Hello,

We sell training equipment from a catalogue to schools, clubs and indoor football halls. We want to add a robotic goalkeeper: a figure that sees a shot coming and moves by itself to block it, in front of a small net goal that comes with it. Coaches need it for shooting practice when no keeper is at hand. We expect to sell about 200 a year. It is a middle-priced product, so cost matters, but it mustn't feel like a toy.

Players shoot a size 5 ball (215 mm, 0.43 kg) at up to 50 km/h from about 8 m. The figure has to get from the middle to its furthest save in half a second. The goal should be at least 1.4 m wide and 0.9 m high, and the keeper should reach straight shots anywhere in it, rolling balls included. A full-speed hit, even at the very top, must neither damage the machine nor knock it over.

One coach sets it up on a hall floor, without anchoring it. Ready to play, it must roll through a 700 mm door opening and stand no more than 1.5 m high. Taken apart, it goes into a car with a 1.25 m load floor. The complete set may weigh 45 kg. It runs indoors from a 230 V socket with a standard appliance lead and is rated at 600 W; short peaks are fine.

Children will be near it. It needs an emergency stop on the machine and another beside the shooter, it must not start a move while somebody stands within its reach, and the figure must not fall when the power fails. Between the figure and its housing, keep the 25 mm finger gap of EN ISO 13854.

Our own workshop machines, forms, welds and assembles. Nearby we have foundries, moulders, printers, joiners, coaters, sewing shops and electronics firms.

Regards,
Product manager, training equipment

The designer's answer:

**1. What a shot demands**

- At 50 km/h (13.9 m/s) a ball covers 8 m in 0.58 s. A half-second move would leave almost nothing for seeing it, so I aim for under 0.4 s.
- The ball brings ½ × 0.43 × 13.9² = 41.5 J and 6 N s. I size the load path for a steady 390 N at the middle of the head, 805 mm from the pivot. That is 390 × 0.805 = 314 N m at the hub.

**2. Swing the figure, don't slide it**

To cover a 1.4 m goal, a 305 mm wide figure on a rail needs 1,095 mm of travel. With a 200 mm carriage the track is about 1.3 m long, too long for the car's 1.25 m floor. A figure swinging about one low pivot stands upright for the door and lies across the goal for a low save.

- The figure is a capsule 1110 × 305 mm, pivoted at the centre of its lower end, 400 mm above the floor. Its tip reaches 957.5 mm.
- It swings 98° to each side, where the head is 400 − 805 × sin 8° − 152.5 = 135 mm off the floor. At 102° only 80 mm would be left, which can trap an arm or a foot.
- A 215 mm ball can't roll through under the figure: past the housing its middle runs 230 + 107.5 = 337.5 mm out, where the gap is about 199 mm.
- With the goal centred behind the keeper, a ball that just clears the edging in a top corner has its centre about 910 mm from the pivot, within reach.

**3. A figure that gives**

- The spine is a bought glass-fibre tube, 40 × 15 × 2.5 mm. Above the hub the lever is 633 mm: 390 × 633 / 1111 mm³ = 222 MPa, a third of its 650 MPa.
- Aluminium of that section would be near yield at the same force, and being stiffer it would draw a harder blow.
- Seven plywood cross ribs, 264 mm long, bring off-centre hits to the spine. Pocketed EVA foam surrounds them, with a PET film face.
- Four M6 screws clamp the figure to a milled 6061 hub, so it comes off for the car.

**4. A separate spindle takes the blow**

Hung directly on the reducer's 14 mm shaft, the figure would put 32 × 314,000 / (π × 14³) = 1,166 MPa into it. So the figure has its own spindle.

- Two 6205 bearings stand 60 mm apart and carry 314 / 0.060 = 5.2 kN each, against a static rating of about 7.8 kN.
- The 42CrMo4 shaft sees about 205 MPa at the root of its 25 mm nose, and nominally about 250 MPa where the hub's keyway begins.
- A jaw coupling joins it to the reducer and passes torque, but hardly any bending.

**5. Motor and reducer**

- The swinging inertia is about 0.49 kg m² (estimate). A 98° dive in 0.38 s needs at least 4 × 1.71 / 0.38² × 0.49 = 23 N m. With weight and a shaped motion I expect a peak of 51 N m.
- A 400 W servo gives 1.27 × 25 × 0.94 = 29.8 N m rated through a 25:1 planetary reducer, and 3000 / 25 = 120 rpm, or 720°/s. The driver limits peaks to 60 N m. The reducer is rated at 40 N m, so its short-term rating must be confirmed.
- Motor, reducer and spindle stand in line, which avoids belts. They set the housing's depth: the motor ends 6 mm before the rear panel.
- A spring-applied brake in the motor holds the figure when power fails.
- A keyed arm meets a hydraulic shock absorber from 81° on, and bottoms it at 101.5°, before the head touches the floor. Limit switches trip at 99.5°.

**6. Keeping it on its wheels**

- All four castors stand on outriggers, 190 mm before and behind the housing's middle and 195 mm to each side. Under the housing, at 132 and 138 mm, they would let it tip backward with about 18 J. The outriggers raise that to about 30 J: 32 kg × 9.81 × 0.095 m of lift, with the wheels trailing backward. Trailing forward, they stand 36 mm nearer and leave less, which has to be worked out.
- A 0.9 kg steel plate under the rear edge helps to balance the drive and figure.
- The controller shapes each dive so that it puts 35 N m at most on the floor. The weight holds 32 × 9.81 × 0.177 = 56 N m at worst; with the front castors under the housing it would hold only 37 N m (all estimates).

**7. Chassis and housing**

- A 6 mm S355 floor plate carries two folded 3 mm uprights, joined by a 4 mm bridge. The drive bracket stands on the bridge with its wings against the uprights. Nominal bending in the uprights stays under 20 MPa, but local peaks at their feet may reach 180 MPa (estimate).
- The drum, 460 × 420 mm, is two rolled shells of 1.5 mm aluminium 5052 with a flat lid. The shells carry no drive load. A low shot presses their slot lips onto a steel centre strip, backed by a shelf on the rail plate.
- The shaft carries the hub's round boss 27.5 mm in front of the drum, and its arm 49.5 mm. A shaft 24 mm shorter would leave the boss only 3.5 mm, too little for a finger.

**8. Seeing, stopping and wiring**

- Two cameras and a range finder sit on a bar fixed to the chassis, so removing a shell doesn't disturb them.
- Radar sensors in printed nylon blocks on the flanks watch the sweep out to 1.5 m and gate the motor's step pulses.
- Two stop buttons in series, one on a 10 m lead, drop the drive's supply and set the brake.
- No cable crosses the pivot. Power passes the tray on the left and signals on the right; mains has its own grommet. The breaker has three poles, of which one is spare.

**9. The goal**

Two welded halves of 20 mm square steel tube push together at the rear. Four glass-fibre poles, bowed by the net, hold it up. Poles and net come off by hand.

**Making 200 a year**

- Sheet parts: laser cut and folded, with no dedicated tools. Clinch and weld nuts give threads in thin sheet.
- Drive bracket: folded, then bored and faced, because folding alone won't align spindle and reducer.
- Shaft, housing and cap: turned from bar. Spacers: turned from tube. Hub and spine clamp: milled.
- Foam: routed or cut from sheet. Flank blocks: printed in PA12.
- Bought: motor, reducer, coupling, bearings, shock absorbers, castors, electrical units, spine, poles and net.

**Assembly and service**

1. Weld bridge, uprights and floor plate; coat; fit castors and ballast.
2. Build the spindle, then the whole drive in its bracket, and lower it onto the bridge.
3. Fit the wired tray, rail plate, breaker, relay and cameras.
4. Fit centre strip, rear panel, shells and lid.
5. Fit the hub and clamp on the figure. Assemble the goal.

For service, four screws free the lid. Each shell then has four screws reached from above and three at the rear, besides an earth lead and a sensor plug.

**Check against the brief**

- Furthest save in 0.5 s: 0.38 s expected; to be tested.
- Goal 1.4 × 0.9 m: met. About 1.6 m between posts, 1.47 m at the low corner flaps, 1.05 m high.
- Reach: met geometrically for straight shots with the goal centred; the program draws it 120 mm to the right, where the centre of a ball in that top corner passes beyond the tip, so it must be moved, and set-up needs a gauge. In the top corners only about 47 mm of figure passes the ball's centre, so a ball may glance in; to be tested.
- 50 km/h hit without damage: to be tested. The load case is at the middle of the head; a hit at its tip has up to a fifth more lever. The outriggers' roots are the tightest place, with local peaks estimated at 305 MPa in S355. At the very top that becomes 305 × 1357.5 / 1205 = 344 MPa, too near 355 for an estimate, so they need larger root radii or a thicker floor plate, and a fatigue check, as does the shaft's keyway.
- Stays standing after a hit: to be tested. It will rock, and a wide shot can turn it on the floor. Low shots can also strike the front castors.
- Stays standing when pulled: missed. With the front castors under the housing, about 56 N on the lid's rim or 22 N at the figure's head would tip it. Their outriggers raise that to 314 N × 138 / 460 = 94 N on the rim, but at the head 314 × 138 / 1205 = 36 N is still enough, and a child can pull harder. Sideways 314 × 177 / 1205 = 46 N tips it too if the brake holds, so the base must also widen. The 700 mm door allows at most 72 mm more on each side, or 314 × 249 / 1205 = 65 N, so the drive must also yield before the keeper tips; how has to be worked out. The front castors must reach further forward, past the figure and into the path of rolling balls; how far, and how they take the balls, has to be worked out.
- 700 mm door, 1.5 m height: met by the keeper itself, about 555 mm with castor pedals outward, and 1358 mm.
- 1.25 m load floor: met; figure and front poles are 1110 mm long.
- 45 kg: met. The budget was 31.8 kg; the pieces add up to about 37.2 kg (estimate).
- One coach: not shown. Without its figure the keeper weighs about 30 kg (estimate), over the 25 kg of ISO 11228-1 for one lifter, so the car needs a ramp or the base must come apart.
- 230 V, 600 W: to be tested. Drive and converter draw up to 48 V × (10 + 1) A = 528 W in steady running, which leaves 72 W for the supply's losses. Dives draw more briefly. The rear panel's C14 inlet takes the standard lead.
- Stops, presence sensing and power failure: stops and brake provided, to be tested; presence sensing missed in part. The radars miss whoever stands right before the drum; only the cameras and range finder look there, and they don't gate the pulses. Cover for that place, and the performance level to EN ISO 13849-1, must be worked out.
- Finger gap: met as drawn, 27.5 mm at the round boss, which leaves 2.5 mm for the tolerances of shells and uprights; their sum is still to be worked out.
- Room under the head: the 135 mm at the end of a dive passes the standard's 120 mm for an arm or foot, even with the 3.5 mm that the reducer's 15 arcmin of play allows at the head. It misses the 180 mm for a leg and the 300 mm for a head, so a child lying there can still be trapped. A runaway that reaches the end stop leaves only 400 − 805 × sin 11.5° − 152.5 = 87 mm, which can still trap a hand; foam and radar reduce both risks, which need their own assessment. Beside the housing the figure overlaps a rolling ball by only 215 − 199 = 16 mm, so overshoot and hard low shots there are to be tested.
- End stop: missed narrowly. A runaway carries ½ × 0.49 × 12.6² = 39 J. If the drive still pushed at 60 N m, another 21 J would slightly exceed the absorber's 59 J, so a larger absorber must go in, with bigger holes in the drive bracket. Its longer stroke would meet the present stop arm too early and too far askew, so the arm's new shape has to be worked out, then tested.
- Middle price: not costed; it needs quotes, workshop hours and your target price.

The model that follows doesn't yet show the larger absorbers, the longer reach of the front castors, the wider base, the yielding drive, the stronger outriggers and the radars' missing cover. All protect people, so the keeper can't go on sale before they are in and tested.

design.py (build123d, millimetres) builds the pieces and their assembly, and ends with product, the parts list, where each made piece names the folder of its shop programs. Its other words: bodies: what moves as one, the first standing still; joins: how the copies of a body hold; joints: a tree, each at 0 in the pose drawn; couples: gears, screws, belts and cables; followers: pushed along until they touch; cables: drawn only; order: each copy with the way it comes from, and how far; show: about six seconds of the product at work; beside: lies by the product; yearly: how many are made in a year; spec: the ratings, loads, sizes and flows of such a product; drives: what moves each axis; tools: tool points with their payload; unit: two parts of one bought reducer or screw. Part 1 of 4:

FILE: design.py
"""Robotic soccer goalkeeper: a foam figure on one servo axis, in front of a sheet-metal drum on castors, with its net goal."""
import math
from itertools import combinations

from build123d import *


# ---- Drum: a circle with a flat front and back
DRUM_W, DRUM_D = 460, 420  # depth
BLEND_R, BLEND_ANGLE = 120, 35
LAND = 2  # flat between two rolled radii
BLEND_SIN, BLEND_COS = math.sin(math.radians(BLEND_ANGLE)), math.cos(math.radians(BLEND_ANGLE))
FLANK_R = (DRUM_D / 2 - BLEND_R * (1 - BLEND_COS) - LAND * BLEND_SIN) / BLEND_COS
FLAT_X = DRUM_W / 2 - BLEND_R * BLEND_SIN - LAND * BLEND_COS - FLANK_R * (1 - BLEND_SIN)
SHELL_H, SHELL_T, PANEL_T, PLATE_T = 388, 1.5, 1, 2
SLOT_W, SLOT_DEEP, LIP_GAP = 35, 14, 1
REAR_GAP = 88  # between the shells
CLEARANCE = {3: 3.4, 4: 4.5, 5: 5.5, 6: 6.6, 8: 9}
PITCH = {3: 0.5, 4: 0.7, 5: 0.8, 6: 1, 8: 1.25}
CLINCH_HOLE = {3: 4.2, 4: 5.4}
WELD_NUTS = {5: (10, 4, 7), 8: (14, 6.5, 10.5)}  # DIN 929: across flats, height, pilot hole

# ---- Castors
CASTOR_H, WHEEL_D, WHEEL_W, TRAIL = 64, 50, 30, 18
CASTOR_X, CASTOR_Y, CASTOR_TOE = 195, 190, 10  # outside the drum, where they take the ball's blow and the dive's, and a foot gets at their pedals
OUTRIGGER_ANGLE = math.degrees(math.atan2(CASTOR_Y, CASTOR_X))
CASTOR_PLATE, CASTOR_HOLES, CASTOR_T, RACE_D, RACE_H = 64, 48, 2, 38, 8
AXLE_D, FORK_GAP = 8, 32
PEDAL_X, PEDAL_Z, PEDAL_L, PEDAL_SWING = -40, -18, 40, 14  # locks wheel and swivel

# ---- Chassis
FLOOR_T, FLOOR_INSET = 6, 3.5
OUTRIGGER_L, OUTRIGGER_W, OUTRIGGER_R, OUTRIGGER_ROOT_R, NOTCH_ANGLE = 120, 72, 12, 4, 20
DECK_Z = CASTOR_H + FLOOR_T
TOP_Z = DECK_Z + SHELL_H
UPRIGHT_X, UPRIGHT_T, UPRIGHT_D, UPRIGHT_TOP = 62, 3, 95, 446
UPRIGHT_FRONT = -102
UPRIGHT_BACK = UPRIGHT_FRONT + UPRIGHT_D
UPRIGHT_Y = UPRIGHT_FRONT + UPRIGHT_D / 2
GUSSET_FOOT, GUSSET_HEAD, GUSSET_TOP = 125, 100, 340
TAB_L, TAB_PLAY = 30, 0.5
WEB_WINDOW_W, WEB_WINDOWS = 60, [(100, 215), (265, 320)]  # lightening windows, from and to
SENSOR_WAY, SWITCH_WAY, WEB_GROMMET = (0, 240), (22, 424), (20, 15, 25)  # (y, z) in the web; hole, bore and flange
FIX_X = 85  # the line of holes up each flange
RAIL_FIX_Z, CAMERA_FIX_Z = (96, 180), (305, 325)
TRAY_FIX_Z = (RAIL_FIX_Z[0], CAMERA_FIX_Z[1])
BALLAST_Y, BALLAST_SIZE, BALLAST_T, BALLAST_R, BALLAST_HOLES = 162, (220, 86), 6, 20, (180, 40)  # a plate under the floor's rear edge balances the drive and the figure
RIB_W, RIB_T, RIB_FRONT, RIB_BACK, RIB_LINE = 20, 3, 47, 66, 13
RIB_LUG_LINE, RIB_LUG_W = 29, 16  # the lower screws stand clear of the upper rib, for a driver from above
FOOT_L, STRIP_FOOT_X, PANEL_FOOT_X, FOOT_HOLE, FOOT_TOE = 24, 53, 49, 16, 16

# ---- Front: strip, windows, flank blocks
STRIP_W, STRIP_SIDE, STRIP_HOLE = 88, 15, 36
CHEEK_DEEP, CHEEK_TOP = 38, 215  # the strip's sides keep fingers from the breaker's leads
STRIP_Y = SLOT_DEEP - DRUM_D / 2
HATCH_W, HATCH_Z = 47, (95, 203)
STAY_Z, STAY_W, STAY_LIP, STAY_SCREW = 264, 60, 28, (9, 246)  # the rail plate's shelf, which backs strip and shells against a low shot
WINDOW_ANGLE, WINDOW_W, WINDOW_H, WINDOW_Z = 24, 24, 80, 232
PANE_T, PANE_ANGLE, PANE_H, GLUE_LINE = 2, 18, 94, 0.05
BLOCK_ANGLE, BLOCK_Z = 9, 169
BLOCK_L, BLOCK_H, BLOCK_OUT, BLOCK_WALL, BLOCK_LIP, BLOCK_STEP = 42, 22, 22, 2, 4, 2.5
BLOCK_SCREWS, BLOCK_EYE_X, BLOCK_ROOM = (0, 14), 6, 19
GUARD_Y, GUARD_SIZE, GUARD_HOLE = -12, (18, 12, 16), 8
EYE_X, EYE_Z, EYE_PITCH = 105, 217, 37
EYE_W, EYE_H, EYE_L, EYE_HOLES = 13, 27, 24, 19
BAR_W, BAR_Y, BAR_Z, BAR_LEG, BAR_FOOT, BAR_TOP = 260, -166, 290, 45, 188, 333

# ---- Swing axis; in the spindle's own frame z runs from the drive bracket toward the shooter
PIVOT_Z, POSE = 400, 32
SWING, END_STOP = 98, 101.5  # at the first the head is 135 over the floor, room for an arm, and the figure still shuts out a rolling ball
BRACKET_T, BRACKET_R, BRACKET_W, BRACKET_DROP, SKIM = 6, 8, 116, 58, 0.5  # both walls are faced by the last
WING_W, WING_H, WING_BOLTS, CROWN_R, REAR_WALL_H = 200, 92, 68, 52, 38
BRIDGE_Y, BRIDGE_W, BRIDGE_T, BRIDGE_TAB, BRIDGE_BOLT = -31, 32, 4, 20, (46, -25)
BRIDGE_Z = PIVOT_Z - BRACKET_DROP - BRACKET_T - BRIDGE_T
SPINDLE_Y = UPRIGHT_FRONT - BRACKET_T + SKIM
BEARING_BORE, BEARING_OD, BEARING_W, BEARING_SPAN = 25, 52, 15, 60  # 6205-2RS
CAP_Z, CAP_GAP = 78, 0.2  # the cap bears on the outer rings, not on the housing
HOUSING_D, HOUSING_L, SHOULDER_D = 74, CAP_Z - CAP_GAP, 46
FLANGE_D, FLANGE_T, FLANGE_PCD, SPIGOT_D, SPIGOT_L = 98, 10, 86, 62, 5
CAP_T, CAP_SPIGOT, CAP_PCD, CAP_LIP, CAP_BORE = 6.5, 3, 63, 1.5, 33
CAP_TAP, CAP_DRILL = 12, 15
SEAL_OD, SEAL_W = 47, 7
SPACER_L, INNER_SPACER, OUTER_SPACER = BEARING_SPAN - BEARING_W, (25.2, 32), (SHOULDER_D, 51.9)
SLIP, GRIP, LEAD_IN = 0.03, 0.01, 0.5  # play of a pilot, interference of a bearing seat, chamfers
COLLAR_D, COLLAR_Z, HUB_Z, NOSE_Z = 30, BEARING_SPAN + BEARING_W, 130, 165  # output shaft; it keeps the hub a finger's room off the drum
WAIST_D, RELIEF_D, RELIEF_Z, THREAD_Z, THREAD_PITCH = 24.6, 22.6, (-2, 1), -13.5, 1.5
LOCKNUT_D, LOCKNUT_H = 40, 10.5  # GUK 25 x 1.5
NECK_D, TAIL_D, ARM_Z, TAIL_Z, CENTRE_HOLE = 22.6, 20, -17, -57, 3
HUB_KEY, TAIL_KEY = (8, 7, 28, 4), (6, 6, 36, 3.5)  # DIN 6885 A: width, height, length, depth in the shaft
HUB_KEY_Z, TAIL_KEY_Z = 148, -37
HUB_KEYWAY, TAIL_KEYWAY = 15.8, 12.8  # DIN 6885, from the axis
ARM_T, ARM_FLANK, ARM_R, ARM_TAPER, TARGET_R = 20, 20, 55, 1, 42  # stop arm
BUFFER_X, BUFFER_D, BUFFER_PITCH, BUFFER_L, BUFFER_STROKE = 42, 20, 1.5, 73, 15  # hydraulic shock absorbers
PLUNGER_D, PLUNGER_OUT, PLUNGER_IN, PLUNGER_DOME, PISTON = 10, 20, 8, 10, (14, 3)
BUFFER_Y = SPINDLE_Y - ARM_Z + ARM_T / 2
SWITCH_ANGLES = (0, 106.5, -106.5)  # home, and the limits that the target's edge trips at 99.5 degrees
SWITCH_Y, SWITCH_L, SWITCH_NOSE = SPINDLE_Y + 56, 30, 12
ARCH_R, ARCH_GAP, ARCH_FOOT, ARCH_SCREW = 55, 62, 17, (49, SWITCH_Y + 11)
COUPLING_D, COUPLING_HUB, COUPLING_GAP, COUPLING_SCREW = 55, 19, 18, (19, 7)
COUPLING_Z = ARM_Z - ARM_T
FRAME = 60  # motor and reducer
REDUCER_Y = UPRIGHT_BACK + BRACKET_T - SKIM
REDUCER_L, ADAPTER_L, REDUCER_PILOT, REDUCER_PCD, REDUCER_SHAFT, RATIO = 82, 26, 40, 52, 35, 25
MOTOR_Y = REDUCER_Y + REDUCER_L
MOTOR_L, MOTOR_FLANGE, MOTOR_PILOT, MOTOR_PCD, MOTOR_SHAFT, SHAFT_D = 121, 7, 50, 70, 30, 14
STATOR_Z, BRAKE_Z, ENCODER_Z = (-62, -16), (-92, -72), -102
POWER_PLUG_Z, PLUG_OUT, COLLAR_SCREW = -52, 12, (11.5, 3, -68)

# ---- Figure; z runs from the hub's face toward the shooter, y up its middle from the pivot
FIGURE_L, FIGURE_W = 1110, 305
BODY_T, BODY_BACK, BACK_T, FACE_T, EDGE_R = 35, -7, 3, 0.3, 6
BODY_FRONT = BODY_BACK + BODY_T
CELLS, CELL_DEEP, CELL_R = [((90, 112), (90, 186)), ((81, 535), (108, 600))], 29, 15  # middle and size of the right lightening pockets
HUB_W, HUB_T, HUB_ARM_T, HUB_TIP, HUB_R, HUB_EDGE = 72, 36, 14, 172, 4, 3
PINCH_Y, PINCH_SEAT, PINCH_BORE, SLIT = -23, 12, 14, 2
SPINE_W, SPINE_H, SPINE_WALL, SPINE_R, SPINE_FOOT, SPINE_L = 40, 15, 2.5, 2, 20, 915  # a flat tube, which gives with the ball but hardly twists
CROSS_L, CROSS_T, CROSS_ROOT, CROSS_TIP, CROSS_PLAY = 264, 9, 80, 10, 0.2  # cross ribs
CROSS_Y = [220 + 105 * k for k in range(7)]
CLAMP_Y, CLAMP_L, CLAMP_T, CLAMP_GAP, CLAMP_HOLES = 130, 76, CELL_DEEP + BODY_BACK, 0.5, (56, 60)
HEAD_BORE, HEAD_DEEP, GROOVE_W = 11, 6.5, SPINE_W + 0.3
GROOVE_L, GROOVE_R, CLAMP_POCKET = SPINE_L + 10, 5, (HUB_W + 2, CLAMP_L + 4)  # in the foam
DOWEL_D, DOWEL_L, DOWEL_OUT, DOWEL_PLAY = 6, 20, 8, 0.1
FIGURE_Z = HUB_Z + HUB_T

# ---- Electrics but for breaker and relay; places on the tray are (x, z)
RAIL_Z, RAIL_L, RAIL_H, RAIL_HOLES = 145, 110, 7.5, 80
RAIL_PLATE_W, RAIL_PLATE_FOOT, RAIL_STANDOFF = 194, 86, (4, 7.1, 18)
PLATE_Y, RAIL_Y = UPRIGHT_FRONT - PLATE_T, UPRIGHT_FRONT - RAIL_STANDOFF[2]
BREAKER_Z, POLE, BREAKER_L, BREAKER_H, LEVER_THROW = 123, 18, 80, 68, 70
RELAY_L, RELAY_W = 70, 34
RAIL_STOP_L, RAIL_STOP_W, RAIL_STOP_H, RAIL_STOP_TOP = 44, 6, 28, 24  # end stops hold breaker and relay on the upright rail
RELAY_Z = BREAKER_Z + 1.5 * POLE + RAIL_STOP_W + RELAY_W / 2
RAIL_STOP_Z = [BREAKER_Z - 1.5 * POLE - RAIL_STOP_W / 2, *[RELAY_Z + side * (RELAY_W + RAIL_STOP_W) / 2 for side in (-1, 1)]]
TRAY_W, TRAY_Z, TRAY_SIDE = 410, (86, 335), 15
TRAY_Y = UPRIGHT_BACK + PANEL_T
SUPPLY_AT, SUPPLY_SIZE, SUPPLY_HOLES, TERMINAL_PITCH = (-52, 168), (225, 124, 41), (150, 50), 9.5
DRIVER_AT, DRIVER_SIZE, RESISTOR_AT, EAR_HOLES, EAR_T = (-113, 261), (102, 34, 76), (-113, 304), 112, 3
DRIVER_PLUGS = {"supply": 42, "resistor": 27, "motor": 7, "encoder": -18, "control": -41}
CONVERTER_AT, CONVERTER_SIZE, CONVERTER_HOLES = (0, 285), (62, 50, 22), 72
BOARD_AT, BOARD_SIZE, BOARD_HOLES, BOARD_T, STANDOFF_L = (112, 278), (110, 80), (102, 72), 1.6, 10
BOARD_PLUGS = {"home": (-38, 33), "right limit": (-24, 33), "left limit": (-10, 33), "brake": (6, 33), "driver": (28, 33),
               "left guard": (-38, -33), "right guard": (-24, -33), "relay": (-10, -33), "computer": (6, -33), "fan": (22, -33), "reset": (35, -33),
               "supply": (48, 10), "stop": (48, -12)}
COMPUTER_AT, COMPUTER_SIZE, COMPUTER_HOLES = (120, 140), (90, 60), (82, 52)
POWER_WAY, SIGNAL_WAY, MAINS_WAY, TRAY_GROMMET = (-183, 215), (180, 205), (-184, 128), (25, 19, 31)
GROMMET_LIP, BUNDLE_D, TIE_W, TIE_T, TIE_HEAD = 2, 16, 3.6, 1.2, (6.4, 6.2, 4.6)
TRAY_EARTH, REAR_EARTH, STRIP_EARTH, UPRIGHT_EARTH_Z = (-150, 96), (-38, 117), (-28, 320), 356  # earth studs
FLOOR_EARTH, LID_EARTH, RIB_EARTH_X = (-80, 100), (90, 110), DRUM_W / 2 - RIB_LINE
EARTH_D, TOOTHED_T, LUG_T, LUG_TURNS = 4, 0.5, 0.8, (0, 180, -45)
MAINS_X, UNDER_Z, CLIP_Y = 33, DECK_Z + 5, (-70, 60)  # the mains leads' way under the tray
REAR_W, REAR_SIDE, REAR_SCREW_X, REAR_SCREW_Z = 124, 12, 52, (100, 263, 426)
REAR_Y = DRUM_D / 2 - SHELL_T
INLET_Z, FAN_Z, RESET_Z, STOP_Z, VENT_Z = 112, 190, 255, 305, 395
INLET_CUT, INLET_HOLES, FAN_SIZE, FAN_T, FAN_HOLES, FAN_BORE, FAN_HUB = (27.5, 47.5), 40, 80, 25, 71.5, 76.4, 35
VENT_W, VENT_PITCH = 4, 8
RESET_X, REMOTE_X, PANEL_HOLE, REMOTE_FLANGE, REMOTE_TAIL, PLUG_L = -18, 18, 16.2, 4, 15, 46  # reset button, and the remote stop's socket beside it
REMOTE_AT, REMOTE_W, REMOTE_H, GLAND_Z, GLAND_L = (-60, 400), 68, 53, 13.5, 22

# ---- Goal; its own frame has the origin on the floor in the middle of the mouth
GOAL_AT = (120, 560)
GOAL_X, GOAL_D, TUBE, TUBE_WALL, TUBE_R = 820, 1000, 20, 1.2, 2
CORNER, CORNER_BULGE, CONNECTOR_COLLAR, TUBE_GRIP = 90, 12, 4, TUBE - 2 * TUBE_WALL + 0.08
REAR_TUBE_L = GOAL_X - TUBE / 2 - CONNECTOR_COLLAR / 2
SOCKET_L, SOCKET_LEAN, FRONT_SOCKET_Y, REAR_SOCKET_Y = 60, 9, 35, 920
POLE_D, POLE_FOOT, POLE_BOW, FRONT_POLE_H, REAR_POLE_H = 12.5, 70, 3400, 1100, 1030
NET_X, NET_FRONT, NET_BACK, NET_LOW, NET_HIGH, NET_REAR_HIGH = 840, 46, 988, 45, 1060, 1020
MESH, CORD, CLOTH, STRETCH = 50, 3, 2, 0.4
SLEEVE_Z, SIDE_SLEEVE, REAR_SLEEVE = (280, 865), (170, 860), 1400
STRAP_Z, FERRULE_Z, HEM_W = (180, 202), (490, 570), 20
PRESS_STUD_X, PRESS_STUD_Z, PRESS_STUD_D = 853, (545, 680), 10
PATCH_AT, PATCH_SIZE = (758, 112), (36, 34)
CAP_NECK_D, CAP_NECK_Z, LOOP_W = 11, (2, 5), 20
BALL_D, BALL_AT = 215, (166, 816)

LOW = (Align.CENTER, Align.CENTER, Align.MIN)
HIGH = (Align.CENTER, Align.CENTER, Align.MAX)


def sin(angle):
    return math.sin(math.radians(angle))


def cos(angle):
    return math.cos(math.radians(angle))


def tan(angle):
    return math.tan(math.radians(angle))


def grid(width, height, at=(0, 0)):
    return [(at[0] + i * width / 2, at[1] + j * height / 2) for i in (-1, 1) for j in (-1, 1)]


def ring(diameter, count, start=0):
    return [(diameter / 2 * cos(start + 360 * k / count), diameter / 2 * sin(start + 360 * k / count)) for k in range(count)]


def facing(x, y, z, turn=0):
    """A frame with z toward the shooter and y up, turned to the right about the line of fire."""
    return Pos(x, y, z) * Rot(0, turn, 0) * Rot(90, 0, 0)


def backing(x, y, z):
    """A frame with z toward the goal and y up."""
    return Location(Plane((x, y, z), x_dir=(-1, 0, 0), z_dir=(0, 1, 0)))


def on_blend(angle, inset=0):
    """A point of the drum's front right corner."""
    return FLAT_X + (BLEND_R - inset) * sin(angle), BLEND_R - DRUM_D / 2 - (BLEND_R - inset) * cos(angle)


def rear_of(at):
    return at[0], -at[1]


def on_flank(angle, inset=0):
    """A point of the drum's right flank, so many degrees toward the front."""
    return DRUM_W / 2 - FLANK_R + (FLANK_R - inset) * cos(angle), -(FLANK_R - inset) * sin(angle)


def flank_frame(side):
    """On the shell under a flank block: x outward, z up."""
    x, y = on_flank(BLOCK_ANGLE)
    return Pos(side * x, y, BLOCK_Z) * Rot(0, 0, -BLOCK_ANGLE if side > 0 else 180 + BLOCK_ANGLE)


LID_HOLES = [(RIB_FRONT + 9, RIB_LINE - DRUM_D / 2), rear_of(on_blend(8, RIB_LINE))]
RIB_LUGS = [[on_blend(8, inset), on_flank(20, inset), on_flank(-20, inset), rear_of(on_blend(8, inset))] for inset in (RIB_LINE, RIB_LUG_LINE)]  # roots, then holes
SHELL_SCREWS = [(side * x, y) for side in (-1, 1) for x, y in RIB_LUGS[1]]
LID_SCREWS = [(side * x, y) for side in (-1, 1) for x, y in LID_HOLES]
SWIVELS = [(side * CASTOR_X, y) for y in (-CASTOR_Y, CASTOR_Y) for side in (-1, 1)]
CASTOR_FRAMES = [Pos(x, y, CASTOR_H) * Rot(0, 0, math.degrees(math.atan2(y, x))) for x, y in SWIVELS]
FORK_FRAMES = [Pos(x, y, CASTOR_H) * Rot(0, 0, math.copysign(CASTOR_TOE, x) - 90) for x, y in SWIVELS]
CASTOR_STUDS = [tuple((frame * Pos(x, y)).position)[:2] for frame in CASTOR_FRAMES for x, y in grid(CASTOR_HOLES, CASTOR_HOLES)]
BALLAST_STUDS = grid(*BALLAST_HOLES, (0, BALLAST_Y))
FOOT_SCREWS = [(side * x, y) for x, y in ((STRIP_FOOT_X, STRIP_Y + FOOT_HOLE), (PANEL_FOOT_X, REAR_Y - FOOT_HOLE)) for side in (-1, 1)]
BALLAST_DRILLED = grid(*BALLAST_HOLES)
STAY_SCREWS = [(side * STAY_SCREW[0], STAY_SCREW[1]) for side in (-1, 1)]
WING_HOLES = grid(2 * FIX_X, WING_BOLTS)
BRIDGE_HOLES, BUFFER_HOLES, ARCH_HOLES = ([(side * x, y) for side in (-1, 1)] for x, y in (BRIDGE_BOLT, (BUFFER_X, BUFFER_Y), ARCH_SCREW))
FLANGE_HOLES, CAP_HOLES, REDUCER_HOLES, MOTOR_HOLES = ring(FLANGE_PCD, 6), ring(CAP_PCD, 4, 45), ring(REDUCER_PCD, 4, 45), ring(MOTOR_PCD, 4, 45)
SWITCHES = [(TARGET_R * sin(a), TARGET_R * cos(a)) for a in SWITCH_ANGLES]
CLAMP_SCREWS, DOWELS = grid(*CLAMP_HOLES, (0, CLAMP_Y)), [(side * CLAMP_HOLES[0] / 2, CLAMP_Y) for side in (-1, 1)]
EYES = [(-EYE_X, EYE_Z), (EYE_X, EYE_Z), (-EYE_X, EYE_Z + EYE_PITCH)]
EYE_SCREWS = [(x, z + side * EYE_HOLES / 2) for x, z in EYES for side in (-1, 1)]
EAR_SCREWS = [(x + side * span / 2, z) for (x, z), span in ((DRIVER_AT, EAR_HOLES), (RESISTOR_AT, EAR_HOLES), (CONVERTER_AT, CONVERTER_HOLES)) for side in (-1, 1)]
STANDOFFS = grid(*BOARD_HOLES, BOARD_AT) + grid(*COMPUTER_HOLES, COMPUTER_AT)
REAR_SCREWS = [(side * REAR_SCREW_X, z) for side in (-1, 1) for z in REAR_SCREW_Z]
FAN_SCREWS = grid(FAN_HOLES, FAN_HOLES, (0, FAN_Z))
INLET_SCREWS = [(side * INLET_HOLES / 2, INLET_Z) for side in (-1, 1)]


def fixings(heights):
    return [(side * FIX_X, z) for side in (-1, 1) for z in heights]


# ======== Sketches that several pieces share

def drum_plan(inset=0):
    with BuildSketch() as plan:
        with BuildLine():
            front = Line((0, inset - DRUM_D / 2), (FLAT_X, inset - DRUM_D / 2))
            blend = JernArc(front @ 1, front % 1, BLEND_R - inset, BLEND_ANGLE)
            land = PolarLine(blend @ 1, LAND, BLEND_ANGLE)
            flank = JernArc(land @ 1, land % 1, FLANK_R - inset, 180 - 2 * BLEND_ANGLE)
            land = PolarLine(flank @ 1, LAND, 180 - BLEND_ANGLE)
            blend = JernArc(land @ 1, land % 1, BLEND_R - inset, BLEND_ANGLE)
            Line(blend @ 1, (0, DRUM_D / 2 - inset))
            mirror(about=Plane.YZ)
        make_face()
    return plan.sketch


def folded(path, thickness, radius):
    """The section of a sheet with square bends: path runs along one face, and the metal lies to its left."""
    path = [Vector(p) for p in path]
    ways = [(b - a).normalized() for a, b in zip(path, path[1:])]
    lefts = [Vector(-w.Y, w.X) * thickness for w in ways]
    other = [p + a + b for p, a, b in zip(path, [Vector(), *lefts], [*lefts, Vector()])]
    with BuildSketch() as section:
        Polygon(*path, *other[::-1], align=None)
        for k in range(1, len(path) - 1):
            outer, inner = (path[k], other[k]) if ways[k - 1].cross(ways[k]).Z > 0 else (other[k], path[k])
            fillet(section.vertices().sort_by_distance(inner)[0], radius)
            fillet(section.vertices().sort_by_distance(outer)[0], radius + thickness)
    return section.sketch


def turned(*profile):
    """A half section of (diameter, z) corners, to be revolved about z."""
    with BuildSketch(Plane.XZ) as section:
        with BuildLine():
            Polyline(*[(d / 2, z) for d, z in profile], close=True)
        make_face()
    return section.sketch


def capsule(inset=0):
    with BuildSketch() as outline:
        with Locations((0, (FIGURE_L - FIGURE_W) / 2)):
            SlotOverall(FIGURE_L - 2 * inset, FIGURE_W - 2 * inset, rotation=90)
    return outline.sketch


def keyed_bore(diameter, width, reach):
    with BuildSketch() as bore:
        Circle(diameter / 2)
        Rectangle(width, reach, align=(Align.CENTER, Align.MIN))
    return bore.sketch


def blind_thread(size, tapped, drilled):
    """The room of a blind tapped hole below z = 0, with its drill's point."""
    core = size - PITCH[size]
    with BuildPart() as hole:
        revolve(turned((0, 0), (size, 0), (size, -tapped), (core, -tapped), (core, -drilled), (0, -drilled - 0.3 * core)), Axis.Z)
    return hole.part


# ======== Drum

def make_right_shell():
    with BuildPart() as shell:
        with BuildSketch(Plane.XY.offset(-FLOOR_T)):  # its skirt hides the floor plate
            add(drum_plan())
            add(drum_plan(SHELL_T), mode=Mode.SUBTRACT)
            with Locations((REAR_GAP / 2, 0)):
                Rectangle(DRUM_W, 2 * DRUM_D, align=(Align.MIN, Align.CENTER), mode=Mode.INTERSECT)
            add(folded([(SLOT_W / 2, STRIP_Y - LIP_GAP), (SLOT_W / 2, -DRUM_D / 2), (REAR_GAP / 2, -DRUM_D / 2)], SHELL_T, SHELL_T))
        extrude(amount=SHELL_H + FLOOR_T)
        for turn in (OUTRIGGER_ANGLE, -OUTRIGGER_ANGLE):  # a notch for each outrigger
            with BuildSketch(Plane.XY.offset(-FLOOR_T)):
                Polygon((DRUM_W / 2 - FLANK_R, 0), *[on_flank(side * NOTCH_ANGLE / 2 + turn, -RIB_W) for side in (1, -1)], align=None)
            extrude(amount=FLOOR_T + 1, mode=Mode.SUBTRACT)
        with Locations(Location((*on_blend(WINDOW_ANGLE), WINDOW_Z - DECK_Z), (0, 0, WINDOW_ANGLE))):
            Box(WINDOW_W, 10, WINDOW_H, mode=Mode.SUBTRACT)
        block = Pos(0, 0, -DECK_Z) * flank_frame(1)
        with Locations(*[block * Pos(0, y) * Rot(0, 90, 0) for y in BLOCK_SCREWS]):
            Cylinder(CLEARANCE[3] / 2, 10, mode=Mode.SUBTRACT)
        with Locations(block * Pos(0, GUARD_Y) * Rot(0, 90, 0)):  # the guard sensor's plug
            Cylinder(GUARD_HOLE / 2, 10, mode=Mode.SUBTRACT)
        with Locations(*[backing(REAR_SCREW_X, REAR_Y, z - DECK_Z) for z in REAR_SCREW_Z]):
            Cylinder(CLEARANCE[4] / 2, 10, mode=Mode.SUBTRACT)
    return shell.part


def make_left_shell():
    with BuildPart() as shell:
        add(make_right_shell())
        mirror(about=Plane.YZ, mode=Mode.REPLACE)
    return shell.part


def rib_plan():
    """Stitch-welded into each end of a shell, a rib keeps the curve and takes the screws."""
    with BuildSketch() as plan:
        add(drum_plan(SHELL_T))
        add(drum_plan(RIB_W), mode=Mode.SUBTRACT)
        Polygon((RIB_FRONT, -DRUM_D), (DRUM_W, -DRUM_D), (DRUM_W, DRUM_D), (RIB_BACK, DRUM_D), (RIB_BACK, 0), (RIB_FRONT, 0), align=None, mode=Mode.INTERSECT)
    return plan.sketch


def make_shell_rib():
    with BuildPart() as rib:
        extrude(rib_plan(), RIB_T)
        with Locations(*LID_HOLES):
            Hole(CLINCH_HOLE[4] / 2)
        with Locations((RIB_EARTH_X, 0)):
            Hole(EARTH_D / 2)
    return rib.part


def make_shell_foot():
    """The lower rib; its screws are reached from above, with the lid off."""
    with BuildPart() as foot:
        with BuildSketch():
            add(rib_plan())
            for root, hole in zip(*RIB_LUGS):
                SlotCenterPoint((Vector(root) + Vector(hole)) / 2, hole, RIB_LUG_W)
        extrude(amount=RIB_T)
        with Locations(*RIB_LUGS[1]):
            Hole(CLEARANCE[4] / 2)
    return foot.part


def make_lid():
    with BuildPart() as lid:
        extrude(drum_plan(), PLATE_T)
        with Locations(*LID_SCREWS):
            Hole(CLEARANCE[4] / 2)
        with Locations(LID_EARTH):
            Hole(EARTH_D / 2)
    return lid.part


def channel_with_foot(width, side, foot_holes):
    """An upright sheet, its face on y = 0, with two side flanges and a foot folded toward +y."""
    relief, half = 3 * PANEL_T, width / 2
    with BuildPart() as panel:
        with BuildSketch(Plane.XY.offset(relief)):
            add(folded([(-half, side), (-half, 0), (half, 0), (half, side)], PANEL_T, PANEL_T))
        extrude(amount=SHELL_H - 1 - relief)
        with BuildSketch(Plane.YZ):
            add(folded([(0, relief), (0, 0), (FOOT_L, 0)], PANEL_T, PANEL_T))
        extrude(amount=half - relief, both=True)
        if foot_holes > half:  # toes, which bring the screws out from behind the side flanges
            with BuildSketch(), Locations((0, FOOT_HOLE)):
                SlotCenterToCenter(2 * foot_holes, FOOT_TOE)
            extrude(amount=PANEL_T)
        with Locations((-foot_holes, FOOT_HOLE), (foot_holes, FOOT_HOLE)):
            Cylinder(CLEARANCE[4] / 2, 10, mode=Mode.SUBTRACT)
    return panel.part


def make_centre_strip():
    with BuildPart() as strip:
        add(channel_with_foot(STRIP_W, CHEEK_DEEP, STRIP_FOOT_X))
        with Locations((0, STRIP_SIDE, CHEEK_TOP - DECK_Z)):
            Box(STRIP_W, CHEEK_DEEP, SHELL_H, align=(Align.CENTER, Align.MIN, Align.MIN), mode=Mode.SUBTRACT)
        with BuildSketch(Plane.XZ):
            with Locations((0, sum(HATCH_Z) / 2 - DECK_Z)):
                RectangleRounded(HATCH_W, HATCH_Z[1] - HATCH_Z[0], 2)
            with Locations((0, PIVOT_Z - DECK_Z)):
                Circle(STRIP_HOLE / 2)
            with Locations(*[(x, z - DECK_Z) for x, z in STAY_SCREWS]):  # slots, so that the strip stands on its foot
                SlotOverall(CLEARANCE[4] + 2, CLEARANCE[4], rotation=90)
            with Locations((STRIP_EARTH[0], STRIP_EARTH[1] - DECK_Z)):
                Circle(EARTH_D / 2)
        extrude(amount=-PANEL_T, mode=Mode.SUBTRACT)
    return strip.part


def make_rear_panel():
    with BuildPart() as panel:
        add(channel_with_foot(REAR_W, REAR_SIDE, PANEL_FOOT_X))
        with BuildSketch(Plane.XZ.shift_origin((0, 0, -DECK_Z))):
            with Locations(*REAR_SCREWS):
                Circle(CLINCH_HOLE[4] / 2)
            with Locations((0, INLET_Z)):
                RectangleRounded(*INLET_CUT, 1.5)
            with Locations(*INLET_SCREWS):
                Circle(CLINCH_HOLE[3] / 2)
            with Locations(*FAN_SCREWS):
                Circle(CLEARANCE[4] / 2)
            for row in range(-4, 5):  # fan grille
                with Locations((0, FAN_Z + row * VENT_PITCH)):
                    SlotOverall(2 * round(math.sqrt((FAN_BORE / 2) ** 2 - (row * VENT_PITCH) ** 2)) - 2, VENT_W)
            with Locations((0, VENT_Z)), GridLocations(0, VENT_PITCH, 1, 9):
                SlotOverall(70, VENT_W)
            with Locations((-REAR_EARTH[0], REAR_EARTH[1])):
                Circle(EARTH_D / 2)
            with Locations((-RESET_X, RESET_Z), (-REMOTE_X, RESET_Z)):
                Circle(PANEL_HOLE / 2)
            with Locations((0, STOP_Z)):
                Circle(22.3 / 2)  # IEC 60947-5-1
        extrude(amount=-PANEL_T, mode=Mode.SUBTRACT)
    return panel.part


def make_window_pane():
    """About the axis of the drum's blend; bonded behind the window."""
    with BuildPart() as pane:
        with BuildSketch(Plane.XZ):
            with Locations((BLEND_R - SHELL_T - GLUE_LINE, 0)):
                Rectangle(PANE_T, PANE_H, align=(Align.MAX, Align.CENTER))
        revolve(axis=Axis.Z, revolution_arc=PANE_ANGLE)
    return pane.part


def make_right_flank_block():
    with BuildPart() as block:
        with Locations((-5, 0, 0)):
            Box(BLOCK_OUT + 5, BLOCK_L, BLOCK_H, align=(Align.MIN, Align.CENTER, Align.CENTER))
        fillet(block.faces().sort_by(Axis.X)[-1].edges(), 2.5)
        with BuildSketch(Plane.XY.offset(-BLOCK_H / 2)), Locations((-5, 0)):  # the step under it
            RectangleRounded(BLOCK_OUT + 5 - BLOCK_STEP, BLOCK_L - 2 * BLOCK_STEP, BLOCK_WALL, align=(Align.MIN, Align.CENTER))
        extrude(amount=-BLOCK_STEP)
        with Locations((BLOCK_WALL / 2, 0, BLOCK_H / 2)):  # base flange
            Box(6, BLOCK_L + BLOCK_WALL, BLOCK_H + BLOCK_LIP, align=(Align.MAX, Align.CENTER, Align.MAX))
        with BuildSketch(Plane.YZ.offset(-5)):  # hollow, with a boss for each screw
            Rectangle(BLOCK_L - 2 * BLOCK_WALL, BLOCK_H - 2 * BLOCK_WALL)
            with Locations(*[(y, 0) for y in BLOCK_SCREWS]):
                Circle(3.5, mode=Mode.SUBTRACT)
                Rectangle(BLOCK_WALL, BLOCK_H, mode=Mode.SUBTRACT)
        extrude(amount=5 + BLOCK_ROOM, mode=Mode.SUBTRACT)
        with Locations(*[Location((0, y, 0), (0, 90, 0)) for y in BLOCK_SCREWS]):
            Cylinder(2.3 / 2, 2 * 12, mode=Mode.SUBTRACT)
        with Locations((BLOCK_EYE_X, -BLOCK_L / 2, 1)):  # the guard sensor's lamp shows here
            Box(4, 3 * BLOCK_WALL, 6, mode=Mode.SUBTRACT)
        with Locations((-FLANK_R, 0, 0)):
            Cylinder(FLANK_R, 2 * BLOCK_H, rotation=(0, 0, 180), mode=Mode.SUBTRACT)
    return block.part


def make_left_flank_block():
    with BuildPart() as block:
        add(make_right_flank_block())
        mirror(about=Plane.XZ, mode=Mode.REPLACE)
    return block.part


# ======== Chassis

def make_floor_plate():
    with BuildPart() as plate:
        with BuildSketch() as outline:
            add(drum_plan(FLOOR_INSET))
            with Locations(*[frame * Pos(OUTRIGGER_W / 2, 0, -CASTOR_H) for frame in CASTOR_FRAMES]):
                RectangleRounded(OUTRIGGER_L, OUTRIGGER_W, OUTRIGGER_R, align=(Align.MAX, Align.CENTER))
            fillet(outline.vertices(Select.LAST).sort_by_distance((0, 0, 0))[:8], OUTRIGGER_ROOT_R)
            with Locations((0, STRIP_Y)):
                Rectangle(HATCH_W, SLOT_DEEP, align=(Align.CENTER, Align.MAX), mode=Mode.SUBTRACT)
            with Locations((0, UPRIGHT_Y)), GridLocations(2 * (UPRIGHT_X - TAB_PLAY) + FLOOR_T, 0, 2, 1):  # the slots' inner sides place the uprights' tabs
                Rectangle(FLOOR_T, TAB_L + 0.2, mode=Mode.SUBTRACT)
        extrude(amount=FLOOR_T)
        with Locations(*CASTOR_STUDS, *BALLAST_STUDS):
            Hole(6 / 2)
        with Locations(FLOOR_EARTH):
            Hole(EARTH_D / 2)
        with Locations(*SHELL_SCREWS, *FOOT_SCREWS):
            Hole(4 / 2)
    return plate.part


def make_upright():
    """A channel whose flanges widen to gussets; x is measured from the drum's middle, z from the floor plate."""
    half, height = UPRIGHT_D / 2, UPRIGHT_TOP - DECK_Z
    with BuildPart() as upright:
        with BuildSketch():
            add(folded([(GUSSET_FOOT, half), (UPRIGHT_X, half), (UPRIGHT_X, -half), (GUSSET_FOOT, -half)], UPRIGHT_T, UPRIGHT_T))
        extrude(amount=height)
        with BuildSketch(Plane.XZ):
            Polygon((GUSSET_FOOT, 10), (GUSSET_FOOT, height), (GUSSET_HEAD, height), (GUSSET_HEAD, GUSSET_TOP - DECK_Z), align=None)
            with Locations(*[(FIX_X, z - DECK_Z) for z in (*RAIL_FIX_Z, *CAMERA_FIX_Z)]):
                Circle(WELD_NUTS[5][2] / 2)
            with Locations((FIX_X, PIVOT_Z - DECK_Z)), GridLocations(0, WING_BOLTS, 1, 2):
                Circle(WELD_NUTS[8][2] / 2)
        extrude(amount=half, both=True, mode=Mode.SUBTRACT)
        with BuildSketch(Plane.YZ.offset(UPRIGHT_X)):
            for low, high in WEB_WINDOWS:
                with Locations((0, (low + high) / 2 - DECK_Z)):
                    RectangleRounded(WEB_WINDOW_W, high - low, 12)
            with Locations(*[(y, z - DECK_Z) for y, z in (SENSOR_WAY, SWITCH_WAY)]):
                Circle(WEB_GROMMET[0] / 2)
            with Locations((0, BRIDGE_Z + BRIDGE_T / 2 - DECK_Z)), GridLocations(2 * (BRIDGE_Y - UPRIGHT_Y), 0, 2, 1):  # the bridge takes the rear slot, on either hand
                Rectangle(BRIDGE_TAB + 0.2, BRIDGE_T + 0.2)
            with Locations((0, UPRIGHT_EARTH_Z - DECK_Z)):
                Circle(EARTH_D / 2)
        extrude(amount=UPRIGHT_T, mode=Mode.SUBTRACT)
        with Locations((UPRIGHT_X, 0, 0)):
            Box(UPRIGHT_T, TAB_L, FLOOR_T - 0.5, align=(Align.MIN, Align.CENTER, Align.MAX))
    return upright.part


def make_bridge():
    """Tabbed and welded between the uprights; the drive bracket stands on it."""
    with BuildPart() as bridge:
        with BuildSketch():
            Rectangle(2 * UPRIGHT_X, BRIDGE_W)
            Rectangle(2 * (UPRIGHT_X + UPRIGHT_T), BRIDGE_TAB)
        extrude(amount=BRIDGE_T)
        with Locations(*[(x, y - BRIDGE_Y) for x, y in BRIDGE_HOLES]):
            Hole(WELD_NUTS[8][2] / 2)
    return bridge.part


def make_ballast():
    with BuildPart() as ballast:
        with BuildSketch():
            RectangleRounded(*BALLAST_SIZE, BALLAST_R)
        extrude(amount=BALLAST_T)
        with Locations(*BALLAST_DRILLED):
            Hole(CLEARANCE[6] / 2)
    return ballast.part


def make_rail_plate():
    """Carries the breaker's rail, and its shelf takes a ball's blow from the centre strip to both uprights; the origin is on the shelf's rear edge."""
    reach, half, root = STRIP_Y + PANEL_T - UPRIGHT_FRONT, RAIL_PLATE_W / 2, 6 * PLATE_T
    with BuildPart() as plate:
        with BuildSketch(Plane.YZ):
            add(folded([(0, RAIL_PLATE_FOOT - STAY_Z), (0, 0), (reach, 0), (reach, -STAY_LIP)], PLATE_T, PLATE_T))
        extrude(amount=half, both=True)
        with BuildSketch():
            flank = [(half, 0), (half, -root), (STAY_W / 2, reach + root), (STAY_W / 2, reach)]
            Polygon(*flank[::-1], *[(-x, y) for x, y in flank], align=None)
        extrude(amount=-STAY_Z, mode=Mode.INTERSECT)
        with BuildSketch(Plane.XZ.shift_origin((0, 0, -STAY_Z))):
            for low, high in (RAIL_FIX_Z, (RAIL_FIX_Z[1], STAY_Z)):  # lightening windows
                with Locations((0, (low + high) / 2)), GridLocations(half + 10, 0, 2, 1):
                    RectangleRounded(half - 50, high - low - 36, 8)
            with Locations(*fixings(RAIL_FIX_Z)):
                Circle(CLEARANCE[5] / 2)
            with Locations((0, RAIL_Z)), GridLocations(0, RAIL_HOLES, 1, 2):
                Circle(RAIL_STANDOFF[1] / 2)
        extrude(amount=PLATE_T, mode=Mode.SUBTRACT)
        with Locations(*[facing(x, reach, z - STAY_Z) for x, z in STAY_SCREWS]):
            Cylinder(CLINCH_HOLE[4] / 2, 10, mode=Mode.SUBTRACT)
    return plate.part


def make_camera_bar():
    """Carries both cameras on the chassis, so that a shell comes off without upsetting them; the origin is on its shelf's rear edge."""
    reach = BAR_Y - UPRIGHT_FRONT
    with BuildPart() as bar:
        with BuildSketch(Plane.YZ):
            add(folded([(-PLATE_T, BAR_TOP - BAR_Z), (-PLATE_T, 0), (reach, 0), (reach, BAR_FOOT - BAR_Z)], PLATE_T, PLATE_T))
        extrude(amount=BAR_W / 2, both=True)
        with BuildSketch(Plane.XZ.shift_origin((0, 0, -BAR_Z))):
            with Locations((0, BAR_Z - 20)):
                RectangleRounded(BAR_W - 2 * BAR_LEG, BAR_Z, 8, align=(Align.CENTER, Align.MAX))
            with Locations(*EYES):
                Circle(4)
            with Locations(*EYE_SCREWS):
                Circle(CLEARANCE[3] / 2)
            with Locations(*fixings(CAMERA_FIX_Z)):
                Circle(CLEARANCE[5] / 2)
        extrude(amount=-reach, mode=Mode.SUBTRACT)
    return bar.part


def make_electronics_tray():
    half = TRAY_W / 2
    with BuildPart() as tray:
        with BuildSketch():
            add(folded([(-half, TRAY_SIDE), (-half, 0), (half, 0), (half, TRAY_SIDE)], PANEL_T, PANEL_T))
        extrude(amount=TRAY_Z[1] - TRAY_Z[0])
        with BuildSketch(Plane.XZ.shift_origin((0, 0, -TRAY_Z[0]))):
            with Locations(*fixings(TRAY_FIX_Z)):
                Circle(CLEARANCE[5] / 2)
            with Locations(*grid(*SUPPLY_HOLES, SUPPLY_AT)):
                Circle(CLEARANCE[4] / 2)
            with Locations(*EAR_SCREWS, *STANDOFFS):
                Circle(CLINCH_HOLE[3] / 2)
            with Locations(TRAY_EARTH):
                Circle(EARTH_D / 2)
            with Locations(POWER_WAY, SIGNAL_WAY, MAINS_WAY):
                Circle(TRAY_GROMMET[0] / 2)
        extrude(amount=-PANEL_T, mode=Mode.SUBTRACT)
    return tray.part


# ======== Swing axis

def folded_bracket():
    """The drive bracket before its walls are faced."""
    front, back, floor = -SKIM, REDUCER_Y - SPINDLE_Y + SKIM, -BRACKET_DROP - BRACKET_T
    with BuildPart() as bracket:
        with BuildSketch(Plane.YZ):
            add(folded([(front, CROWN_R), (front, floor), (back, floor), (back, CROWN_R)], BRACKET_T, BRACKET_R))
        extrude(amount=WING_W / 2, both=True)
        with BuildSketch(Plane.XZ.offset(-front)):
            RectangleRounded(WING_W, WING_H, 8)
            Rectangle(BRACKET_W, -floor, align=(Align.CENTER, Align.MAX))
            Circle(CROWN_R - 1)
        extrude(amount=front - back, mode=Mode.INTERSECT)
        with BuildSketch(Plane.XZ.offset(-front)):
            Circle(SPIGOT_D / 2)
            with Locations(*FLANGE_HOLES):
                Circle(6 / 2)
            with Locations(*WING_HOLES):
                Circle(CLEARANCE[8] / 2)
        extrude(amount=-BRACKET_T, mode=Mode.SUBTRACT)
        with BuildSketch(Plane.XZ.offset(-back)):
            Rectangle(2 * WING_W, 2 * CROWN_R)
            with Locations((0, REAR_WALL_H)):
                RectangleRounded(BRACKET_W, WING_W, 20, align=(Align.CENTER, Align.MAX), mode=Mode.SUBTRACT)
            Circle(REDUCER_PILOT / 2)  # PLE60 reducer: pilot 40, four M5 on 52
            with Locations(*REDUCER_HOLES):
                Circle(CLEARANCE[5] / 2)
        extrude(amount=BRACKET_T, mode=Mode.SUBTRACT)
        with BuildSketch(Plane.XY.offset(floor)):
            for holes, diameter in ((BUFFER_HOLES, BUFFER_D), (BRIDGE_HOLES, CLEARANCE[8]), (ARCH_HOLES, 4)):
                with Locations(*[(x, y - SPINDLE_Y) for x, y in holes]):
                    Circle(diameter / 2)
        extrude(amount=BRACKET_T, mode=Mode.SUBTRACT)
    return bracket.part


def make_drive_bracket():
    """A U that stands on the bridge, its wings against the uprights. Both pilots are bored in line, and both walls faced square to them; the origin is on the axis, in its front face."""
    with BuildPart() as bracket:
        add(folded_bracket())
        Box(2 * WING_W, REDUCER_Y - SPINDLE_Y, WING_W, align=(Align.CENTER, Align.MIN, Align.CENTER), mode=Mode.INTERSECT)
    return bracket.part


def make_bearing_housing():
    c, spigot = LEAD_IN, SPIGOT_D - SLIP
    with BuildPart() as housing:
        revolve(turned((SHOULDER_D, -SPIGOT_L), (spigot - 2 * c, -SPIGOT_L), (spigot, c - SPIGOT_L), (spigot, 0), (FLANGE_D - 2 * c, 0), (FLANGE_D, c),
                       (FLANGE_D, FLANGE_T - c), (FLANGE_D - 2 * c, FLANGE_T), (HOUSING_D, FLANGE_T), (HOUSING_D, HOUSING_L - c), (HOUSING_D - 2 * c, HOUSING_L),
                       (BEARING_OD + 2 * c, HOUSING_L), (BEARING_OD, HOUSING_L - c), (BEARING_OD, 0), (SHOULDER_D, 0)), Axis.Z)
        with Locations(*FLANGE_HOLES):
            Hole(CLEARANCE[6] / 2)
        with Locations(*[(x, y, HOUSING_L) for x, y in CAP_HOLES]):
            add(blind_thread(4, CAP_TAP, CAP_DRILL), mode=Mode.SUBTRACT)
    return housing.part


def make_bearing_cap():
    c, spigot = LEAD_IN, BEARING_OD - SLIP
    with BuildPart() as cap:
        revolve(turned((SEAL_OD + 2 * c, -CAP_SPIGOT), (spigot - 2 * c, -CAP_SPIGOT), (spigot, c - CAP_SPIGOT), (spigot, 0), (HOUSING_D, 0), (HOUSING_D, CAP_T),
                       (CAP_BORE, CAP_T), (CAP_BORE, CAP_T - CAP_LIP), (SEAL_OD, CAP_T - CAP_LIP), (SEAL_OD, c - CAP_SPIGOT)), Axis.Z)
        with Locations(*[(x, y, CAP_T) for x, y in CAP_HOLES]):
            CounterSinkHole(CLEARANCE[4] / 2, 9 / 2, counter_sink_angle=90)
    return cap.part

def make_output_shaft():
    c, seat, nose, tail, centre = LEAD_IN, BEARING_BORE + GRIP, BEARING_BORE - SLIP, TAIL_D - SLIP, 2 * CENTRE_HOLE * tan(30)
    with BuildPart() as shaft:
        revolve(turned((0, TAIL_Z + CENTRE_HOLE), (centre, TAIL_Z), (tail - 2 * c, TAIL_Z), (tail, TAIL_Z + c), (tail, ARM_Z), (NECK_D, ARM_Z), (NECK_D, THREAD_Z),
                       (BEARING_BORE, THREAD_Z + 1.2), (BEARING_BORE, RELIEF_Z[0]), (RELIEF_D, RELIEF_Z[0]), (RELIEF_D, RELIEF_Z[1]),  # M25 x 1.5 for the locknut
                       (seat, RELIEF_Z[1]), (seat, BEARING_W), (WAIST_D, BEARING_W + 1), (WAIST_D, BEARING_SPAN - 1), (seat, BEARING_SPAN), (seat, COLLAR_Z),
                       (COLLAR_D, COLLAR_Z), (COLLAR_D, HUB_Z - 2), (COLLAR_D - 2 * c, HUB_Z), (nose, HUB_Z), (nose, NOSE_Z - c), (nose - 2 * c, NOSE_Z),
                       (centre, NOSE_Z), (0, NOSE_Z - CENTRE_HOLE)), Axis.Z)
        for (width, _, length, deep), z, diameter in ((HUB_KEY, HUB_KEY_Z, BEARING_BORE), (TAIL_KEY, TAIL_KEY_Z, TAIL_D)):
            with BuildSketch(Plane((0, diameter / 2 - deep, z), x_dir=(0, 0, 1), z_dir=(0, 1, 0))):
                SlotOverall(length, width)
            extrude(amount=2 * deep, mode=Mode.SUBTRACT)
    return shaft.part


def bearing_spacer(bore, outside):
    with BuildPart() as spacer:
        Cylinder(outside / 2, SPACER_L, align=LOW)
        Hole(bore / 2)
        chamfer(spacer.edges().filter_by(GeomType.CIRCLE), LEAD_IN)
    return spacer.part


def make_inner_spacer():
    return bearing_spacer(*INNER_SPACER)


def make_outer_spacer():
    return bearing_spacer(*OUTER_SPACER)


def make_stop_arm():
    """Its flanks press the shock absorbers in, square to them at half their stroke; a screw head on it trips the switches."""
    root = Vector(ARM_FLANK * cos(ARM_TAPER), ARM_FLANK * sin(ARM_TAPER))
    tip = root + Vector(-sin(ARM_TAPER), cos(ARM_TAPER)) * math.sqrt(ARM_R ** 2 - ARM_FLANK ** 2)
    with BuildPart() as arm:
        with BuildSketch():
            with BuildLine():
                ThreePointArc((-root.X, root.Y), (0, -ARM_FLANK), root)
                Line(root, tip)
                ThreePointArc(tip, (0, ARM_R), (-tip.X, tip.Y))
                Line((-tip.X, tip.Y), (-root.X, root.Y))
            make_face()
            add(keyed_bore(TAIL_D, TAIL_KEY[0], TAIL_KEYWAY), mode=Mode.SUBTRACT)
        extrude(amount=ARM_T)
        with Locations((0, 0, ARM_T)):
            Cone(TAIL_D / 2, TAIL_D / 2 + LEAD_IN, LEAD_IN, align=HIGH, mode=Mode.SUBTRACT)
        with Locations((0, TARGET_R)):
            Hole(6 / 2)
    return arm.part


def make_switch_bracket():
    """An arch over the coupling; the origin is on the axis, in its front face."""
    with BuildPart() as arch:
        with BuildSketch(Plane.YZ):
            add(folded([(0, ARCH_R + 1), (0, -BRACKET_DROP), (ARCH_FOOT, -BRACKET_DROP)], PLATE_T, PLATE_T))
        extrude(amount=ARCH_R + 1, both=True)
        with BuildSketch(Plane.XZ):
            with Locations((0, -BRACKET_DROP)):
                SlotCenterToCenter(2 * BRACKET_DROP, 2 * ARCH_R, rotation=90)
                SlotCenterToCenter(2 * BRACKET_DROP, ARCH_GAP, rotation=90, mode=Mode.SUBTRACT)
            for (x, z), angle in zip(SWITCHES, SWITCH_ANGLES):  # slots, to set the switching points
                with Locations((x, z)):
                    SlotOverall(12, 8.4, rotation=-angle, mode=Mode.SUBTRACT)
        extrude(amount=-ARCH_FOOT, mode=Mode.INTERSECT)
        with Locations(*[(x, y - SWITCH_Y, -BRACKET_DROP) for x, y in ARCH_HOLES]):
            Cylinder(CLEARANCE[4] / 2, 10, mode=Mode.SUBTRACT)
    return arch.part


# ======== Figure

def hub_outline(grow=0):
    with BuildSketch() as outline:
        Circle(HUB_W / 2 + grow)
        Rectangle(HUB_W + 2 * grow, HUB_TIP + grow, align=(Align.CENTER, Align.MIN))
        fillet(outline.vertices().group_by(Axis.Y)[-1], HUB_R + grow)
    return outline.sketch


def make_hub():
    """Its round boss turns a finger's room (27.5) in front of the drum; the arm, with its screws sunk, passes further out."""
    with BuildPart() as hub:
        extrude(hub_outline(), HUB_T)
        fillet(hub.edges().group_by(Axis.Z)[-1], HUB_EDGE)  # the spine bends over it
        with BuildSketch(Plane.XZ):
            with Locations((HUB_W / 2, HUB_T - HUB_ARM_T)):
                RectangleRounded(HUB_TIP, HUB_T, HUB_R, align=(Align.MIN, Align.MAX))
        revolve(axis=Axis.Z, mode=Mode.SUBTRACT)
        Cone(BEARING_BORE / 2 + LEAD_IN, BEARING_BORE / 2, LEAD_IN, align=LOW, mode=Mode.SUBTRACT)
        extrude(keyed_bore(BEARING_BORE, HUB_KEY[0], HUB_KEYWAY), HUB_T, mode=Mode.SUBTRACT)
        with Locations(*[Location((x, y, HUB_T - HUB_ARM_T), (180, 0, 0)) for x, y in CLAMP_SCREWS]):
            CounterBoreHole(CLEARANCE[6] / 2, HEAD_BORE / 2, HEAD_DEEP)
        with Locations(*DOWELS):
            Hole((DOWEL_D - 2 * GRIP) / 2)
        with Locations(Location((0, PINCH_Y, HUB_T / 2), (0, 90, 0))):  # the pinch screw takes the play out of the key
            Cylinder(8 / 2, HUB_W, mode=Mode.SUBTRACT)
            Cylinder(CLEARANCE[8] / 2, HUB_W, align=LOW, mode=Mode.SUBTRACT)
        with Locations(Location((PINCH_SEAT, PINCH_Y, HUB_T / 2), (0, 90, 0))):
            Cylinder(PINCH_BORE / 2, HUB_W, align=LOW, mode=Mode.SUBTRACT)
        Box(SLIT, HUB_W, HUB_T, align=(Align.CENTER, Align.MAX, Align.MIN), mode=Mode.SUBTRACT)
    return hub.part


def make_spine():
    with BuildPart() as spine:
        with BuildSketch(Plane.XZ.offset(-SPINE_FOOT)), Locations((0, SPINE_H / 2)):
            RectangleRounded(SPINE_W, SPINE_H, SPINE_R)
            RectangleRounded(SPINE_W - 2 * SPINE_WALL, SPINE_H - 2 * SPINE_WALL, SPINE_R / 2, mode=Mode.SUBTRACT)
        extrude(amount=-SPINE_L)
    return spine.part


def make_cross_rib():
    """Threaded on the spine and bonded, it brings a ball that meets the figure's side to the spine; y runs from the figure's back to its skin."""
    with BuildPart() as rib:
        with BuildSketch():
            half = [(CROSS_ROOT / 2, 0), (CROSS_L / 2, CELL_DEEP - CROSS_TIP), (CROSS_L / 2, CELL_DEEP)]
            Polygon(*half, *[(-x, y) for x, y in half[::-1]], align=None)
            with Locations((0, SPINE_H / 2 - BODY_BACK)):
                RectangleRounded(SPINE_W + CROSS_PLAY, SPINE_H + CROSS_PLAY, SPINE_R, mode=Mode.SUBTRACT)
        extrude(amount=CROSS_T)
    return rib.part


def make_spine_clamp():
    """Its legs stop short of the hub, so that the screws squeeze the spine; two dowels carry the swing's torque."""
    with BuildPart() as clamp:
        with BuildSketch(Plane.XY.offset(CLAMP_GAP)):
            RectangleRounded(HUB_W, CLAMP_L, HUB_R)
        extrude(amount=CLAMP_T - CLAMP_GAP)
        Box(GROOVE_W, CLAMP_L, SPINE_H, align=LOW, mode=Mode.SUBTRACT)
        with GridLocations(*CLAMP_HOLES, 2, 2):
            Hole(6 / 2)
        with GridLocations(CLAMP_HOLES[0], 0, 2, 1):
            Hole((DOWEL_D + DOWEL_PLAY) / 2)
    return clamp.part


def make_keeper_body():
    """z = 0 is its back."""
    with BuildPart() as body:
        extrude(capsule(), BODY_T)
        fillet(body.edges().group_by(Axis.Z)[-1], EDGE_R)
        extrude(hub_outline(1), -BODY_BACK, mode=Mode.SUBTRACT)  # the hub's recess
        with BuildSketch():  # the spine's groove
            with Locations((0, SPINE_FOOT + SPINE_L / 2)):
                RectangleRounded(GROOVE_W, GROOVE_L, GROOVE_R)
        extrude(amount=SPINE_H - BODY_BACK, mode=Mode.SUBTRACT)
        with BuildSketch():  # the clamp's pocket, the cross ribs' slots and the lightening pockets
            with Locations((0, CLAMP_Y)):
                RectangleRounded(*CLAMP_POCKET, GROOVE_R)
            with Locations(*[(0, y) for y in CROSS_Y]):
                SlotCenterToCenter(CROSS_L, CROSS_T + CROSS_PLAY)
            for (x, y), size in CELLS:
                with Locations((-x, y), (x, y)):
                    RectangleRounded(*size, CELL_R)
        extrude(amount=CELL_DEEP, mode=Mode.SUBTRACT)
    return body.part


def make_keeper_back():
    with BuildPart() as back:
        with BuildSketch():
            add(capsule())
            add(hub_outline(1), mode=Mode.SUBTRACT)
        extrude(amount=BACK_T)
    return back.part


def make_keeper_face():
    with BuildPart() as face:
        extrude(capsule(EDGE_R), FACE_T)
    return face.part


def make_control_board():
    with BuildPart() as board:
        with BuildSketch():
            RectangleRounded(*BOARD_SIZE, 3)
        extrude(amount=BOARD_T)
        with GridLocations(*BOARD_HOLES, 2, 2):
            Hole(3.2 / 2)
    return board.part


# ======== Goal

def square_tube():
    with BuildSketch() as section:
        RectangleRounded(TUBE, TUBE, TUBE_R)
        RectangleRounded(TUBE - 2 * TUBE_WALL, TUBE - 2 * TUBE_WALL, TUBE_R - TUBE_WALL, mode=Mode.SUBTRACT)
    return section.sketch


def make_goal_side_tube():
    with BuildPart() as tube:
        extrude(square_tube(), GOAL_D)
    return tube.part


def make_goal_rear_tube():
    with BuildPart() as tube:
        extrude(square_tube(), REAR_TUBE_L)
    return tube.part


def make_pole_socket():
    with BuildPart() as socket:
        with BuildSketch(Plane.XY.offset(-TUBE)):
            add(square_tube())
        extrude(amount=SOCKET_L + TUBE)
        split(bisect_by=Plane.XY.rotated((0, -SOCKET_LEAN, 0)))
    return socket.part


def make_corner_plate():
    """A gusset; x runs along the rear tube and y along the side tube, from where their middles cross."""
    with BuildPart() as plate:
        with BuildSketch() as outline:
            with BuildLine():
                Polyline((TUBE / 2, CORNER), (-TUBE / 2, CORNER), (-TUBE / 2, -TUBE / 2), (CORNER, -TUBE / 2), (CORNER, TUBE / 2))
                SagittaArc((TUBE / 2, CORNER), (CORNER, TUBE / 2), CORNER_BULGE)
            make_face()
            fillet(outline.vertices(), 4)
        extrude(amount=PLATE_T)
    return plate.part


def pole_line(height):
    """A pole leaves its socket leaning toward +x, and the net bows it upright."""
    with BuildLine(Plane.XZ) as line:
        foot = PolarLine((3 * sin(SOCKET_LEAN), 3 * cos(SOCKET_LEAN)), POLE_FOOT, 90 - SOCKET_LEAN)
        bow = JernArc(foot @ 1, foot % 1, POLE_BOW, SOCKET_LEAN)
        Line(bow @ 1, ((bow @ 1).X, height))
    return line.wire()


POLE_OUT = (3 + POLE_FOOT) * sin(SOCKET_LEAN) + POLE_BOW * (1 - cos(SOCKET_LEAN))


def pole_x(z):
    """How far the bow has taken a pole outward at this height over its foot."""
    rest = max((3 + POLE_FOOT) * cos(SOCKET_LEAN) + POLE_BOW * sin(SOCKET_LEAN) - z, 0)
    return POLE_OUT - POLE_BOW + math.sqrt(POLE_BOW ** 2 - rest ** 2)
